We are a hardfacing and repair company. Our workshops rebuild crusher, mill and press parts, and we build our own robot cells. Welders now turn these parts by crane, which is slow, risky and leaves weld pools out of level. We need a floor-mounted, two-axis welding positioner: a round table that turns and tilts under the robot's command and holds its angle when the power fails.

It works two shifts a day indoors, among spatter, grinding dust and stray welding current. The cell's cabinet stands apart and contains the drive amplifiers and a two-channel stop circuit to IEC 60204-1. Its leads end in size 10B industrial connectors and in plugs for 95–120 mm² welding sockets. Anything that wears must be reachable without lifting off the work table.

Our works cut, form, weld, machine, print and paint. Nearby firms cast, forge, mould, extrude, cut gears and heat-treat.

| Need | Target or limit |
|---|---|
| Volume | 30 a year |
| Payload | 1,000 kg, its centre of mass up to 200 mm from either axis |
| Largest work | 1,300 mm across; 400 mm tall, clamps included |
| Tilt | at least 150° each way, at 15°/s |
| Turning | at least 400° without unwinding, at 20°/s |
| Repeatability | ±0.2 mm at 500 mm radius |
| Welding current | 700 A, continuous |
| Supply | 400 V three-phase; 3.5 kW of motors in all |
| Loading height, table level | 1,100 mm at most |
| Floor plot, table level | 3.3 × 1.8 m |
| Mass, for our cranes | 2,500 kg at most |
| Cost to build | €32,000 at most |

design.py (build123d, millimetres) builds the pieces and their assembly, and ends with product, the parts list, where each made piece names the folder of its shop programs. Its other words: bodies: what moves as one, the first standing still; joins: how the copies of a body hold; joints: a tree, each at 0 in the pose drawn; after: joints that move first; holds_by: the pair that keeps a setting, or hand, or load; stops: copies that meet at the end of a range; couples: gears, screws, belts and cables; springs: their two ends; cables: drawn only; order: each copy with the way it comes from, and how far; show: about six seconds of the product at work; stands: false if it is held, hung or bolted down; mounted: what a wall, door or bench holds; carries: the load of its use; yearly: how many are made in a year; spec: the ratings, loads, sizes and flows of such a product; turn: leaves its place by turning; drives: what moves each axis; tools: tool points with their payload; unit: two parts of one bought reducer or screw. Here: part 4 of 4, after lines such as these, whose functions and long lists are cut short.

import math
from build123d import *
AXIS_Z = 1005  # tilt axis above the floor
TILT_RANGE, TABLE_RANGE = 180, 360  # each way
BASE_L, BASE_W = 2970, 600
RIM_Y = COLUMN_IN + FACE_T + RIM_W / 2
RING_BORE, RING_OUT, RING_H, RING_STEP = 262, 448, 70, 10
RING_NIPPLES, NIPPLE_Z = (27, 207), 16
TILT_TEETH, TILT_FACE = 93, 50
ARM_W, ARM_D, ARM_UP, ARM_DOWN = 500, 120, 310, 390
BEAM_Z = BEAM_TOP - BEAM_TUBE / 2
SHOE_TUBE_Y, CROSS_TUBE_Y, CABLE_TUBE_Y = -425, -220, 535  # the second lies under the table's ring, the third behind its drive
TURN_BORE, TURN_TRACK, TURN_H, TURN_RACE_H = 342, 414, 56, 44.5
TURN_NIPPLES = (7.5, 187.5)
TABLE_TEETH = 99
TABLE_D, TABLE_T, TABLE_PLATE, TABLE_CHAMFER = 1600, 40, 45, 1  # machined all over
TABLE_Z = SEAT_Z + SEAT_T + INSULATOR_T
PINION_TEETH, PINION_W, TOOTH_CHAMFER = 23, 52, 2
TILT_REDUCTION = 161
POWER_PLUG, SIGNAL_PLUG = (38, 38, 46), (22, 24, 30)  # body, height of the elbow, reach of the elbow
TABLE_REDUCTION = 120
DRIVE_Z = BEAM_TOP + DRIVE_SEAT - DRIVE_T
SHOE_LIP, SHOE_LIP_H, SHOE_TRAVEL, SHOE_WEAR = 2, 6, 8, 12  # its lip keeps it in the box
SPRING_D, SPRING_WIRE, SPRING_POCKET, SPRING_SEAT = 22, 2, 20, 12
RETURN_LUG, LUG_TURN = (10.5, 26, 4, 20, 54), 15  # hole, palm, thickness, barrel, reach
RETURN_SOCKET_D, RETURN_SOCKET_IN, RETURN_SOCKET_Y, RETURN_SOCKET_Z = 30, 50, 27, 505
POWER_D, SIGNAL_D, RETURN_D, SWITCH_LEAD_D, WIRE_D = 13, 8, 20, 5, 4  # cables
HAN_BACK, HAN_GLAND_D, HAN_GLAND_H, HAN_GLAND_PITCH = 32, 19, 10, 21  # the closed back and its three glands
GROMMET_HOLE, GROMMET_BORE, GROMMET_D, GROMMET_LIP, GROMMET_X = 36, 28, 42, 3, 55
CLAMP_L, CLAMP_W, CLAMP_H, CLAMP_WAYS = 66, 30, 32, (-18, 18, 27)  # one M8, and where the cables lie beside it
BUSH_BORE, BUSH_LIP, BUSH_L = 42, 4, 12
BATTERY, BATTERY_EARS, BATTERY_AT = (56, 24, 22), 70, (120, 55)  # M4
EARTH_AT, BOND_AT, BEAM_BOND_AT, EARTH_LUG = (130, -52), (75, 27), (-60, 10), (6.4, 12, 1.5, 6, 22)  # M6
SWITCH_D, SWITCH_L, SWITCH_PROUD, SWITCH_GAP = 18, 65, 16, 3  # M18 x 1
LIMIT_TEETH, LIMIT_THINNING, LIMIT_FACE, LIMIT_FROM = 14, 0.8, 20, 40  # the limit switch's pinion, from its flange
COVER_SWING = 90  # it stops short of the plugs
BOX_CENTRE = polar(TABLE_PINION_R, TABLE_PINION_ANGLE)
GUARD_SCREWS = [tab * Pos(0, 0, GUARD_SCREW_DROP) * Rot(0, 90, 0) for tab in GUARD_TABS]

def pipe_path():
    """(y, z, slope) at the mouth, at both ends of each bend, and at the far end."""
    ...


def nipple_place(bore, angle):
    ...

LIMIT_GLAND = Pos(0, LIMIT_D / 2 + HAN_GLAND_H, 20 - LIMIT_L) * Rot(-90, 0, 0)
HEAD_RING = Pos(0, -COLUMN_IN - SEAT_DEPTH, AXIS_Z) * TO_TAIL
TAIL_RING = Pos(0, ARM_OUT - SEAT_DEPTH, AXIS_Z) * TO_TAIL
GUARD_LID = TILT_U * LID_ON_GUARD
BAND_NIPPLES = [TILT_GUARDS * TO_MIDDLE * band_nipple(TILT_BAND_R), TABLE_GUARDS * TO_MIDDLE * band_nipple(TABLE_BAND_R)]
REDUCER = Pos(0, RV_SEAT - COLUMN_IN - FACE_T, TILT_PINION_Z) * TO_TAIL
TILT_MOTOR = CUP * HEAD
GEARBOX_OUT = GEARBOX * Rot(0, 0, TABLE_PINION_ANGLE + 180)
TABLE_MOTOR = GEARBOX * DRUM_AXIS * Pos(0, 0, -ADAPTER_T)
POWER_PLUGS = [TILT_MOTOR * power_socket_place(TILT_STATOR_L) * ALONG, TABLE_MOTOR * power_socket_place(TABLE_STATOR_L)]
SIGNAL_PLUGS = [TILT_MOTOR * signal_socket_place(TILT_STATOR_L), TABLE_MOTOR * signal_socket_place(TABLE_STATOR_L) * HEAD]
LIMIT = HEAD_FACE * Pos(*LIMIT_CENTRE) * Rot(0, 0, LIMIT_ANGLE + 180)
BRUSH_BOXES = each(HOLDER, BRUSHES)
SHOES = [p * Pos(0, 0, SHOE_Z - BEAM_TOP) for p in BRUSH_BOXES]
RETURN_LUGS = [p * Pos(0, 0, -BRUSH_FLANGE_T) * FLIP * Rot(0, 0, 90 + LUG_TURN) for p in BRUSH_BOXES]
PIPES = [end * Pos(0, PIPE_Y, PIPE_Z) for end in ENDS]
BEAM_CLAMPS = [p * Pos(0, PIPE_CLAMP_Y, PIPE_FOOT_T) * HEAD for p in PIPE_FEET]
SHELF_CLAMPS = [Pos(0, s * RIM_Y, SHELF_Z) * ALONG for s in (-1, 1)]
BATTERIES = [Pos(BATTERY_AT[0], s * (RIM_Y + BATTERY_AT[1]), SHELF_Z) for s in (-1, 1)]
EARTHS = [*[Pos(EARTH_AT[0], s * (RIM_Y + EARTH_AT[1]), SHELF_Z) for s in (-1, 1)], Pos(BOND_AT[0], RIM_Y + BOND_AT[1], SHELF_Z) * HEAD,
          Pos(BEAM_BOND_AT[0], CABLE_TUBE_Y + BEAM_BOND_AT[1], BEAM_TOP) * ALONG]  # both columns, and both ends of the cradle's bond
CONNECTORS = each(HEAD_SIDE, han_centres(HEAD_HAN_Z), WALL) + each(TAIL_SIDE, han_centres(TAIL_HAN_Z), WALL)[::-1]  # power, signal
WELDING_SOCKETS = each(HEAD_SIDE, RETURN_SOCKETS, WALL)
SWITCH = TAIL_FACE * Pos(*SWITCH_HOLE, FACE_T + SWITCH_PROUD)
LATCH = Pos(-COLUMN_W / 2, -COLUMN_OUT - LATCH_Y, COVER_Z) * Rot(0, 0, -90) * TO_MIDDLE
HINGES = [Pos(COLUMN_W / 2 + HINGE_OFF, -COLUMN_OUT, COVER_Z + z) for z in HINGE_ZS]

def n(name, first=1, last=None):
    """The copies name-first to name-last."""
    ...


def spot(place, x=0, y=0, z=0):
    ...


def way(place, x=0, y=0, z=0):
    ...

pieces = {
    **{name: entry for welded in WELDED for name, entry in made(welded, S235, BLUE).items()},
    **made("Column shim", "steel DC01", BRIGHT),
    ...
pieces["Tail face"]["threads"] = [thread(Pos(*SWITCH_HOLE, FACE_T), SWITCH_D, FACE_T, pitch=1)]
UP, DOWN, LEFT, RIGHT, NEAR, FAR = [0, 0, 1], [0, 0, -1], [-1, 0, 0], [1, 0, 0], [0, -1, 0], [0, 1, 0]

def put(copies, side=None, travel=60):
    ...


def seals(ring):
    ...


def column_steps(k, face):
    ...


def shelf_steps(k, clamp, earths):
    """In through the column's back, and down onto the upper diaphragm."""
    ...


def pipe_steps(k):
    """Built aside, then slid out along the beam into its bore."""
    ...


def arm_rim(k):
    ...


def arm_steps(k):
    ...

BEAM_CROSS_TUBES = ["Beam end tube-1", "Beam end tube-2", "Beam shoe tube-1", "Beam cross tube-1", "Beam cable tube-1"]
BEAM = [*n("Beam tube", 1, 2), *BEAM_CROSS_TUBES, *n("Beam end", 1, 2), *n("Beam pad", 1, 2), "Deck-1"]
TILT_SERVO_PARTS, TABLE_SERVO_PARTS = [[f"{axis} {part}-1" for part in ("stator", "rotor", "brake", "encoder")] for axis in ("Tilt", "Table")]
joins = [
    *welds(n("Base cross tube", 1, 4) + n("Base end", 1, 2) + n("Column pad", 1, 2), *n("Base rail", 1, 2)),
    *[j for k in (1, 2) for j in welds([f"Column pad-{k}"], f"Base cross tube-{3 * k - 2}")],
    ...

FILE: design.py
bodies = {
    "frame": ["Base rail-1"],
    "cradle": ["Head arm back-1", "Tail arm back-1", *arm_rim(1), *arm_rim(2), *n("Arm front", 1, 2), *n("Beam seat", 1, 2), *n("Seat gusset", 1, 4), *BEAM, "Table guard-1", "Table band-1",
               *n("Beam shim", 1, 4), *n("Beam dowel", 1, 4), *n("Frame washer", 13, 24), *n("Frame screw", 13, 24), "Head ring gear-1", *n("Outer race screw", 1, 20), "Tail ring inner-1",
               *n("Race washer", 21, 40), *n("Inner race screw", 21, 40), *n("Grease nipple", 3, 4), *n("Grease nipple", 6, 7), "Grease nipple-9", "Switch cam-1", "Cam screw-1",
               "Gearbox case-1", *n("Gearbox screw", 1, 4), "Drive plate-1", "Pivot dowel-1", *n("Drive washer", 1, 4), *n("Drive screw", 1, 4), "Jack block-2", "Jack nut-2", "Jack screw-2",
               "Motor flange-1", *n("Flange screw", 1, 4), "Table stator-1", "Table brake-1", "Table encoder-1", *n("Motor washer", 5, 8), *n("Motor screw", 5, 8), "Power plug-2", "Encoder plug-2",
               "Table ring inner-1", *n("Table ring screw", 1, 24), "Shoe holder-1", *n("Holder washer", 1, 4), *n("Holder screw", 1, 4), *n("Brush box", 1, 2), *n("Shoe spring", 1, 2),
               *n("Brush screw", 1, 4), *n("Return lug", 1, 2), *n("Lug washer", 1, 2), *n("Lug screw", 1, 2), "Return clamp-1", "Motor cable clamp-1", *n("Clamp screw", 1, 2),
               *n("Pipe foot", 1, 2), *n("Cable pipe", 1, 2), *n("Pipe bush", 1, 4), *n("Pipe screw", 1, 4), "Earth lug-4", "Earth washer-4", "Earth screw-4",
               *n("Grommet", 1, 2), "Head outer seal-1", "Tail inner seal-1", "Table inner seal-1"],
    "table": ["Table-1", "Table ring gear-1", "Table outer seal-1", "Rotating seat-1", *n("Seat screw", 1, 20), "Table insulator-1", *n("Table dowel", 1, 4), *n("Table collar", 1, 12),
              *n("Table washer", 1, 12), *n("Table spring washer", 1, 12), *n("Table screw", 1, 12), *n("Pocket plug", 1, 13), "Centre plug-1"],
    "tilt pinion": ["Reducer output-1", "Pinion shaft-1", *n("Shaft screw", 1, 8), "Pinion-1", "Pinion key-1", "Pinion key-3", "Pinion cap-1", "Cap screw-1"],
    "tilt rotor": ["Tilt rotor-1", "Reducer input-1", "Draw bolt-1"],
    "table pinion": ["Gearbox output-1", "Pinion-2", "Pinion key-2", "Pinion cap-2", "Cap screw-2"],
    "table rotor": ["Table rotor-1", "Gearbox input-1"],
    "limit pinion": ["Limit pinion-1"],
    "shoe 1": ["Contact shoe-1"],
    "shoe 2": ["Contact shoe-2"],
    "cover": ["Drive cover-1", *n("Cover lid", 1, 2), "Nameplate-1", *n("Nameplate rivet", 1, 4), *n("Hinge moving leaf", 1, 2), *n("Hinge screw", 5, 8),
              *n("Clinch nut", 1, 4), "Latch body-1", *n("Latch screw", 1, 2)],
    "latch": ["Latch tongue-1", "Latch hook-1", "Hook screw-1"],
}

order = [
    {"group": "base", "steps": [put("Base rail-1"), put(n("Base cross tube", 1, 4), RIGHT), put("Base rail-2", RIGHT), put("Base end-1", NEAR), put("Base end-2", FAR),
                                put(n("Column pad", 1, 2), UP), put(n("Foot", 1, 4), LEFT), put(n("Foot", 5, 8), RIGHT), put(n("Foot gusset", 1, 16), UP, 100)]},
    {"group": "head face", "steps": [put("Head face-1"), put(["Tilt guard-1", "Tilt band-1"], FAR), put("Jack block-1", NEAR)]},
    {"group": "head column", "steps": [*column_steps(1, "@head face"), put("Latch keeper-1", NEAR)]},
    {"group": "tail column", "steps": column_steps(2, "Tail face-1")},
    {"group": "head arm", "steps": [*arm_steps(1), put(["Head ring gear-1", "Head ring inner-1", *seals("Head")], NEAR), put(n("Outer race screw", 1, 20), NEAR, 80)]},
    {"group": "tail arm", "steps": [*arm_steps(2), put("Switch cam-1", FAR), put("Cam screw-1", FAR)]},
    {"group": "deck", "steps": [put("Deck-1"), put(["Table guard-1", "Table band-1"], UP), put("Jack block-2", DOWN)]},
    {"group": "beam", "steps": [put("Beam tube-1"), put(BEAM_CROSS_TUBES, RIGHT), put("Beam tube-2", RIGHT), put("Beam end-1", NEAR), put("Beam end-2", FAR),
                                put(n("Beam pad", 1, 2), DOWN), put("@deck", UP)]},
    put("@base"), put(n("Column shim", 1, 4), UP), put(["@head column", "@tail column"], UP, 200),
    put(n("Frame washer", 1, 12), UP, 30), put(n("Frame screw", 1, 12), UP),
    *shelf_steps(1, "Return clamp-2", (1, 1)), *shelf_steps(2, "Motor cable clamp-2", (2, 3)),
    put("@head arm", FAR, 200), {"put": n("Race washer", 1, 20), "path": [[0, -70, 0], [0, 0, -20], [0, -180, 0]]}, put(n("Inner race screw", 1, 20), NEAR, 250),
    put(["Tail ring outer-1", "Tail ring inner-1", *seals("Tail")], NEAR, 100), put(n("Outer race screw", 21, 40), NEAR, 150),
    put("@tail arm", NEAR, 200), put(n("Race washer", 21, 40), NEAR, 350), put(n("Inner race screw", 21, 40), NEAR, 350),
    *[put(f"Grease nipple-{2 * k + i + 1}", way(ring * nipple_place(RING_BORE, a), z=1), 30) for k, ring in enumerate((HEAD_RING, TAIL_RING)) for i, a in enumerate(RING_NIPPLES)],
    put(n("Beam shim", 1, 4), UP), put("@beam", UP, 700), put(n("Frame washer", 13, 24), DOWN, 150), put(n("Frame screw", 13, 24), DOWN, 150),
    put(n("Beam dowel", 1, 4), DOWN), put(n("Column dowel", 1, 4), UP),

    {"group": "tilt reducer", "steps": [put(["Reducer case-1", "Reducer output-1", "Reducer oil seal-1"]), put("Pinion shaft-1", FAR), put(n("Shaft screw", 1, 8), FAR), put("Pinion key-1", UP, 30), put("Pinion key-3", DOWN, 30),
                                        put("Pinion-1", FAR), put("Pinion cap-1", FAR, 30), put("Cap screw-1", FAR), put("Reducer O-ring-1", NEAR, 80), put("Motor cup-1", NEAR, 80)]},
    {"put": ["Jack nut-1"], "path": [[0, 0, 50], [0, -250, 0]]}, {"put": ["Jack screw-1"], "path": [[0, 0, 50], [0, -250, 0]]},
    put("@tilt reducer", NEAR, 300), put(n("Reducer screw", 1, 8), NEAR, 130), put(["Grease nipple-5", "Grease plug-1"], NEAR, 30),
    put(["Limit switch-1", "Limit pinion-1"], NEAR, 100), put(n("Limit screw", 1, 2), NEAR),
    put("Guard lid-1", way(GUARD_LID, x=100), 230), *[put(f"Guard screw-{k + 1}", way(GUARD_LID * p, z=100), 30) for k, p in enumerate(GUARD_SCREWS)],
    {"group": "tilt motor", "steps": [put(TILT_SERVO_PARTS), put("Reducer input-1", FAR, 80), put("Draw bolt-1", FAR), put("Motor O-ring-1", FAR, 120)]},
    put("@tilt motor", NEAR, 200), put(n("Motor washer", 1, 4), NEAR, 200), put(n("Motor screw", 1, 4), NEAR),

    put(["Table ring inner-1", "Table ring gear-1", *seals("Table")], UP, 100), put(n("Table ring screw", 1, 24), UP, 80),
    *[put(f"Grease nipple-{6 + i}", way(nipple_place(TURN_BORE, a), z=1), 30) for i, a in enumerate(TURN_NIPPLES)],
    put("Pivot dowel-1", UP), *[put(f"Grease nipple-{8 + i}", way(p, z=1), 30) for i, p in enumerate(BAND_NIPPLES)],
    put("Rotating seat-1", UP), put(n("Seat screw", 1, 20), UP),

    put("Grommet-1", NEAR, 20), put("Grommet-2", FAR, 20), put("Earth lug-4", UP), put("Earth washer-4", UP), put("Earth screw-4", UP),
    *pipe_steps(1), *pipe_steps(2), put(["Return clamp-1", "Motor cable clamp-1"], UP, 100), put(n("Clamp screw", 1, 2), UP, 100),
    put("Shoe holder-1", UP), put(n("Holder washer", 1, 4), UP), put(n("Holder screw", 1, 4), UP),
    put(n("Power connector", 1, 2) + n("Signal connector", 1, 2) + n("Welding socket", 1, 2), RIGHT, 80), put(n("Connector screw", 1, 16) + n("Socket screw", 1, 4), RIGHT, 40),
    put("Tilt switch-1", FAR, 250), put("Switch nut-1", FAR, 250), put("Power plug-1", RIGHT, 30), put("Encoder plug-1", DOWN, 30),

    put("Table insulator-1", UP), put(n("Table dowel", 1, 4), UP), put("Table-1", UP, 400),
    put(n("Table collar", 1, 12), UP, 70), put(n("Table washer", 1, 12), UP, 40), put(n("Table spring washer", 1, 12), UP, 40), put(n("Table screw", 1, 12), UP, 70),
    put([*n("Pocket plug", 1, 13), "Centre plug-1"], UP, 30),

    # The brushes and the table's drive go in from below, and come out again with the table on.
    *[put([f"Brush box-{k}", f"Contact shoe-{k}", f"Shoe spring-{k}"], DOWN, 300) for k in (1, 2)], put(n("Brush screw", 1, 4), DOWN, 200),
    put(n("Return lug", 1, 2), DOWN, 200), put(n("Lug washer", 1, 2), DOWN, 200), put(n("Lug screw", 1, 2), DOWN, 200),
    {"group": "table drive", "steps": [put(["Gearbox case-1", "Gearbox output-1", "Gearbox input-1"]), put("Drive plate-1", UP, 100), put(n("Gearbox screw", 1, 4), UP),
                                       put("Pinion key-2", way(GEARBOX_OUT, x=1), 30), put("Pinion-2", UP, 80), put("Pinion cap-2", UP, 30), put("Cap screw-2", UP),
                                       put("Motor flange-1", NEAR), put(n("Flange screw", 1, 4), NEAR),
                                       put(TABLE_SERVO_PARTS, NEAR, 80), put(n("Motor washer", 5, 8), NEAR, 200), put(n("Motor screw", 5, 8), NEAR),
                                       put("Power plug-2", LEFT, 30), put("Encoder plug-2", UP, 30)]},
    *[{"put": [copy], "path": [[0, -50, 0], [0, 0, -200]]} for copy in ("Jack nut-2", "Jack screw-2")],
    put("@table drive", DOWN, 250), put(n("Drive washer", 1, 4), DOWN, 250), put(n("Drive screw", 1, 4), DOWN, 250),

    put("Tail cover-1", FAR), put(n("Tail cover screw", 1, 10), FAR, 30),
    {"group": "cover", "steps": [put("Drive cover-1"), put("Cover lid-1", DOWN, 30), put("Cover lid-2", UP, 30), put(n("Clinch nut", 1, 4), LEFT, 20),
                                 put("Nameplate-1", NEAR, 20), put(n("Nameplate rivet", 1, 4), NEAR, 20)]},
    {"group": "door", "steps": [put("@cover"), put(["Latch body-1", "Latch tongue-1"], LEFT, 40), put(n("Latch screw", 1, 2), RIGHT, 20),
                                put("Latch hook-1", RIGHT, 20), put("Hook screw-1", RIGHT, 20)]},
    {"put": ["@door"], "path": [[0, 0, -14], [0, -200, 0]]},
    put(["Hinge fixed leaf-1", "Hinge moving leaf-1"], RIGHT, 30), put(["Hinge fixed leaf-2", "Hinge moving leaf-2"], RIGHT, 30), put(n("Hinge screw", 1, 8), RIGHT, 30),
]


def terminal(connector, gland):
    """A cable's end in the lower (-1), middle (0) or upper (1) gland of a connector."""
    return ["frame", spot(CONNECTORS[connector], gland * HAN_GLAND_PITCH, 0, -HAN_BACK - HAN_GLAND_H), RIGHT]


def from_plug(body, place, plug):
    return [body, spot(place, plug[2], 0, plug[1]), way(place, x=1)]


def from_lug(body, place, lug):
    return [body, spot(place, lug[4], 0, lug[3] / 2 + lug[2] / 4), way(place, x=1)]


def turned_back(point):
    """A cable's start, taken as its end."""
    return [*point[:2], [-v for v in point[2]]]


def clamped(body, place, index, heading):
    """In at one face of a clamp and out at the other."""
    ends = [spot(place, CLAMP_WAYS[index], y, CLAMP_H / 2) for y in (-CLAMP_W / 2 - 2, CLAMP_W / 2 + 2)]
    return [[body, p, heading] for p in sorted(ends, key=lambda p: Vector(*p).dot(Vector(*heading)))]


def piped(k, across, up):
    """Through a cable pipe, from its mouth to the column."""
    path = pipe_path()
    path[0], path[-1] = (-BUSH_LIP, 0, 0), (path[-1][0] + BUSH_LIP, *path[-1][1:])
    return [["cradle", spot(PIPES[k] * Pos(0, y, z) * Rot(slope, 0, 0), across, 0, up), way(PIPES[k] * Rot(slope, 0, 0), y=1)] for y, z, slope in path]


def cable(d, finish, *points):
    return {"d": d, "finish": finish, "through": list(points)}


# A stop button or the cell's gate removes torque and drops both brakes: the gaps between cradle, columns and base are guarded only by the cell's fence.
#   Tilt motor, 400 V, 5.5 A rated, limited to 10 A, and its brake, 24 V 0.9 A: amplifier 1, Power connector-1, 4 x 2.5 + 2 x 1 mm2 cable, Power plug-1.
#   Table motor, 400 V, 4.2 A rated, limited to 8 A, and its brake, 24 V 0.9 A: amplifier 2, Power connector-2, the same cable through the tail bore, Power plug-2.
#   Encoders, 5 V 0.2 A from their amplifiers: Signal connector-1 and -2, screened pairs, Encoder plug-1 and -2; each has a 3.6 V battery, wired in at its connector.
#   Home switch, 24 V 0.2 A, three cores: Signal connector-2, to the controller's input. The table's zero is found with the gauge pin.
#   Limit switch, 24 V 0.1 A, eight cores: Signal connector-1, in both channels of the stop circuit. Its cams turn 0.66 degrees for each degree of tilt; two contacts
#   open at +184 and two at -184, and stay open beyond, so it knows which way the cables are wound. A key switch in the cabinet lets the axis be jogged back.
#   Protective earth: from each power connector to its column's earth screw, in the motor cables to both motors, and by a bond of its own to the cradle.
#   The cables that cross the tilt axis are clamped on the beam, run in a pipe that turns with it, and hang in a loop in the column, with slack for half a turn each way.
#   Welding return, 800 A: table, two brushes, 120 mm2 from each through the head pipe, Welding socket-1 and -2; it is insulated from the frame and crosses no bearing.
cables = [
    cable(POWER_D, "orange rubber", from_plug("frame", POWER_PLUGS[0], POWER_PLUG), ["frame", [135, -1320, 610], [0.45, 0.9, 0]], terminal(0, 0)),
    cable(SIGNAL_D, "green rubber", from_plug("frame", SIGNAL_PLUGS[0], SIGNAL_PLUG), ["frame", [70, -1385, 610], [0.2, 0.9, -0.4]], ["frame", [145, -1295, 590], [0.9, 0.4, 0.1]], terminal(1, 0)),
    cable(POWER_D, "black rubber", from_plug("cradle", POWER_PLUGS[1], POWER_PLUG), ["cradle", [-135, -80, 735], [0.6, -0.45, 0.65]], ["cradle", [-20, -105, 775], RIGHT],
          ["cradle", [GROMMET_X + 5, -15, BEAM_Z], FAR], ["cradle", [GROMMET_X + 5, CABLE_TUBE_Y - 65, BEAM_Z], FAR], ["cradle", [GROMMET_X + 5, CABLE_TUBE_Y + 55, BEAM_Z], FAR],
          *clamped("cradle", BEAM_CLAMPS[1], 0, FAR), *piped(1, 8, -6),
          ["frame", [70, 1275, 900], [0.9, 0, -0.45]], ["frame", [105, 1240, 800], DOWN], ["frame", [-40, 1232, 720], LEFT], ["frame", [-190, 1232, 600], DOWN],
          *clamped("frame", SHELF_CLAMPS[1], 0, RIGHT), terminal(2, 0)),
    cable(SIGNAL_D, "black rubber", from_plug("cradle", SIGNAL_PLUGS[1], SIGNAL_PLUG), ["cradle", [GROMMET_X - 15, 110, BEAM_Z], FAR], ["cradle", [GROMMET_X - 7, CABLE_TUBE_Y - 65, BEAM_Z], FAR],
          ["cradle", [GROMMET_X - 7, CABLE_TUBE_Y + 55, BEAM_Z], FAR], *clamped("cradle", BEAM_CLAMPS[1], 1, FAR), *piped(1, -8, -8),
          ["frame", [65, 1295, 905], [0.9, 0, -0.45]], ["frame", [115, 1272, 800], DOWN], ["frame", [-40, 1268, 720], LEFT], ["frame", [-190, 1268, 600], DOWN],
          *clamped("frame", SHELF_CLAMPS[1], 1, RIGHT), terminal(3, 0)),
    cable(WIRE_D, "#7ac143 plastic", from_lug("cradle", EARTHS[3], EARTH_LUG), *clamped("cradle", BEAM_CLAMPS[1], 2, FAR), *piped(1, -10, 6),
          ["frame", [65, 1308, 915], [0.9, 0, -0.45]], ["frame", [125, 1295, 800], DOWN], ["frame", [-40, 1290, 720], LEFT], ["frame", [-190, 1290, 600], DOWN],
          *clamped("frame", SHELF_CLAMPS[1], 2, RIGHT), turned_back(from_lug("frame", EARTHS[2], EARTH_LUG))),
    *[cable(RETURN_D, "black rubber", from_lug("cradle", RETURN_LUGS[k], RETURN_LUG), *clamped("cradle", BEAM_CLAMPS[0], k, NEAR), *piped(0, -s * (RETURN_D + 1) / 2, 0),
            ["frame", [-70, -1290 - 12 * s, 965], [-0.7, 0, 0.7]], ["frame", [-160, -1275 - 15 * s, 1005], [-0.95, 0.25, 0]], ["frame", [-240, -RIM_Y - 18 * s, 915], DOWN],
            ["frame", [-180, -RIM_Y - 18 * s, 550], [0.45, 0, -0.9]], *clamped("frame", SHELF_CLAMPS[0], 1 - k, RIGHT), ["frame", spot(WELDING_SOCKETS[k], z=-RETURN_SOCKET_IN), RIGHT])
      for k, s in ((0, -1), (1, 1))],
    cable(SWITCH_LEAD_D, "grey rubber", ["frame", spot(SWITCH, z=-SWITCH_L), FAR], ["frame", [160, 1260, 740], DOWN], ["frame", [165, 1275, 600], DOWN], terminal(3, 1)),
    cable(SIGNAL_D, "grey rubber", ["frame", spot(LIMIT * LIMIT_GLAND), way(LIMIT * LIMIT_GLAND, z=1)], ["frame", [243, -1255, 787], DOWN], ["frame", [190, -1275, 685], DOWN], terminal(1, 1)),
    *[cable(WIRE_D, "red plastic", ["frame", spot(BATTERIES[k], BATTERY[0] / 2, 0, 15), RIGHT], terminal(2 * k + 1, -1)) for k in (0, 1)],
    *[cable(WIRE_D, "#7ac143 plastic", from_lug("frame", EARTHS[k], EARTH_LUG), terminal(2 * k, -1)) for k in (0, 1)],
]

TABLE_FACE = [0, 0, TABLE_Z + TABLE_T]
product = {
    "name": "Two-axis U-type welding positioner, 1000 kg",
    "yearly": 30,
    "pieces": pieces,
    "bodies": bodies,
    "joins": joins,

    "joints": [
        {"name": "tilt", "type": "hinge", "on": "frame", "moves": "cradle", "at": [0, 0, AXIS_Z], "axis": FAR, "range": [-TILT_RANGE, TILT_RANGE]},
        {"name": "turn", "type": "hinge", "on": "cradle", "moves": "table", "at": TABLE_FACE, "axis": UP, "range": [-TABLE_RANGE, TABLE_RANGE]},
        {"name": "tilt pinion", "type": "hinge", "on": "frame", "moves": "tilt pinion", "at": spot(REDUCER), "axis": FAR},
        {"name": "tilt rotor", "type": "hinge", "on": "frame", "moves": "tilt rotor", "at": spot(TILT_MOTOR), "axis": FAR},
        {"name": "table pinion", "type": "hinge", "on": "cradle", "moves": "table pinion", "at": [*BOX_CENTRE, DRIVE_Z], "axis": UP},
        {"name": "table rotor", "type": "hinge", "on": "cradle", "moves": "table rotor", "at": list(TABLE_MOTOR.position), "axis": FAR},
        {"name": "limit pinion", "type": "hinge", "on": "frame", "moves": "limit pinion", "at": list(LIMIT.position), "axis": FAR},
        *[{"name": f"shoe {k}", "type": "slide", "on": "cradle", "moves": f"shoe {k}", "at": spot(SHOES[k - 1]), "axis": UP, "range": [-SHOE_TRAVEL, 0]} for k in (1, 2)],
        {"name": "cover", "type": "hinge", "on": "frame", "moves": "cover", "at": spot(HINGES[0]), "axis": UP, "range": [0, COVER_SWING], "after": {"latch": 90}},
        {"name": "latch", "type": "hinge", "on": "cover", "moves": "latch", "at": spot(LATCH), "axis": LEFT, "range": [0, 90], "holds_by": ["Latch body-1", "Latch tongue-1"]},
    ],
    "stops": [{"joint": f"shoe {k}", "at": at, "between": [f"Contact shoe-{k}", stop]} for k in (1, 2) for at, stop in ((0, "Table-1"), (-SHOE_TRAVEL, f"Brush box-{k}"))],
    "couples": [
        {"follows": "tilt pinion", "drive": "tilt", "ratio": -TILT_TEETH / PINION_TEETH, "between": ["Pinion-1", "Head ring gear-1"]},
        {"follows": "tilt rotor", "drive": "tilt pinion", "ratio": TILT_REDUCTION, "between": ["Reducer input-1", "Reducer output-1"], "unit": True},
        {"follows": "limit pinion", "drive": "tilt", "ratio": -TILT_TEETH / LIMIT_TEETH, "between": ["Limit pinion-1", "Head ring gear-1"]},
        {"follows": "table pinion", "drive": "turn", "ratio": -TABLE_TEETH / PINION_TEETH, "between": ["Pinion-2", "Table ring gear-1"]},
        {"follows": "table rotor", "drive": "table pinion", "ratio": TABLE_REDUCTION, "between": ["Gearbox input-1", "Gearbox output-1"], "unit": True},
    ],
    "springs": [{"copy": f"Shoe spring-{k}", "from": ["cradle", spot(BRUSH_BOXES[k - 1], z=SPRING_SEAT)], "to": [f"shoe {k}", spot(SHOES[k - 1], z=SPRING_POCKET)]} for k in (1, 2)],
    # Tilt: the reducer's 1078 Nm x 93 / 23 x 0.97, at 1850 rpm. Table: the gearbox's 700 Nm x 99 / 23 x 0.98, at 2070 rpm. The amplifiers limit both to twice that torque.
    "drives": [
        {"joint": "tilt", "by": ["Tilt stator-1", "Tilt rotor-1"], "rated": 4200, "peak": 8400, "speed": 17, "brake": True},
        {"joint": "turn", "by": ["Table stator-1", "Table rotor-1"], "rated": 2950, "peak": 5900, "speed": 24, "brake": True},
    ],
    "tools": [{"on": "Table-1", "at": TABLE_FACE, "payload_kg": 1000}],
    "carries": [{"on": ["Table-1"], "newtons": 9810}],
    "cables": cables,
    "order": order,
    "stands": False,
    "mounted": n("Foot", 1, 8),
    "show": [{"move": {"tilt": -45, "turn": 60}, "seconds": 1.5}, {"move": {"turn": 360}, "seconds": 2, "steady": True}, {"move": {"tilt": -90}, "seconds": 1},
             {"move": {"tilt": 90, "turn": 180}, "seconds": 2}, {"move": {"tilt": 0, "turn": 0}, "seconds": 1.5}],
    "spec": {"grams": 2200000, "size": [TABLE_D, BASE_L, AXIS_Z + ARM_UP], "volts": 400, "watts": 3500,
             "loads": [{"joint": "tilt", "newton_metres": 2600}, {"joint": "turn", "newton_metres": 1960}]},
}
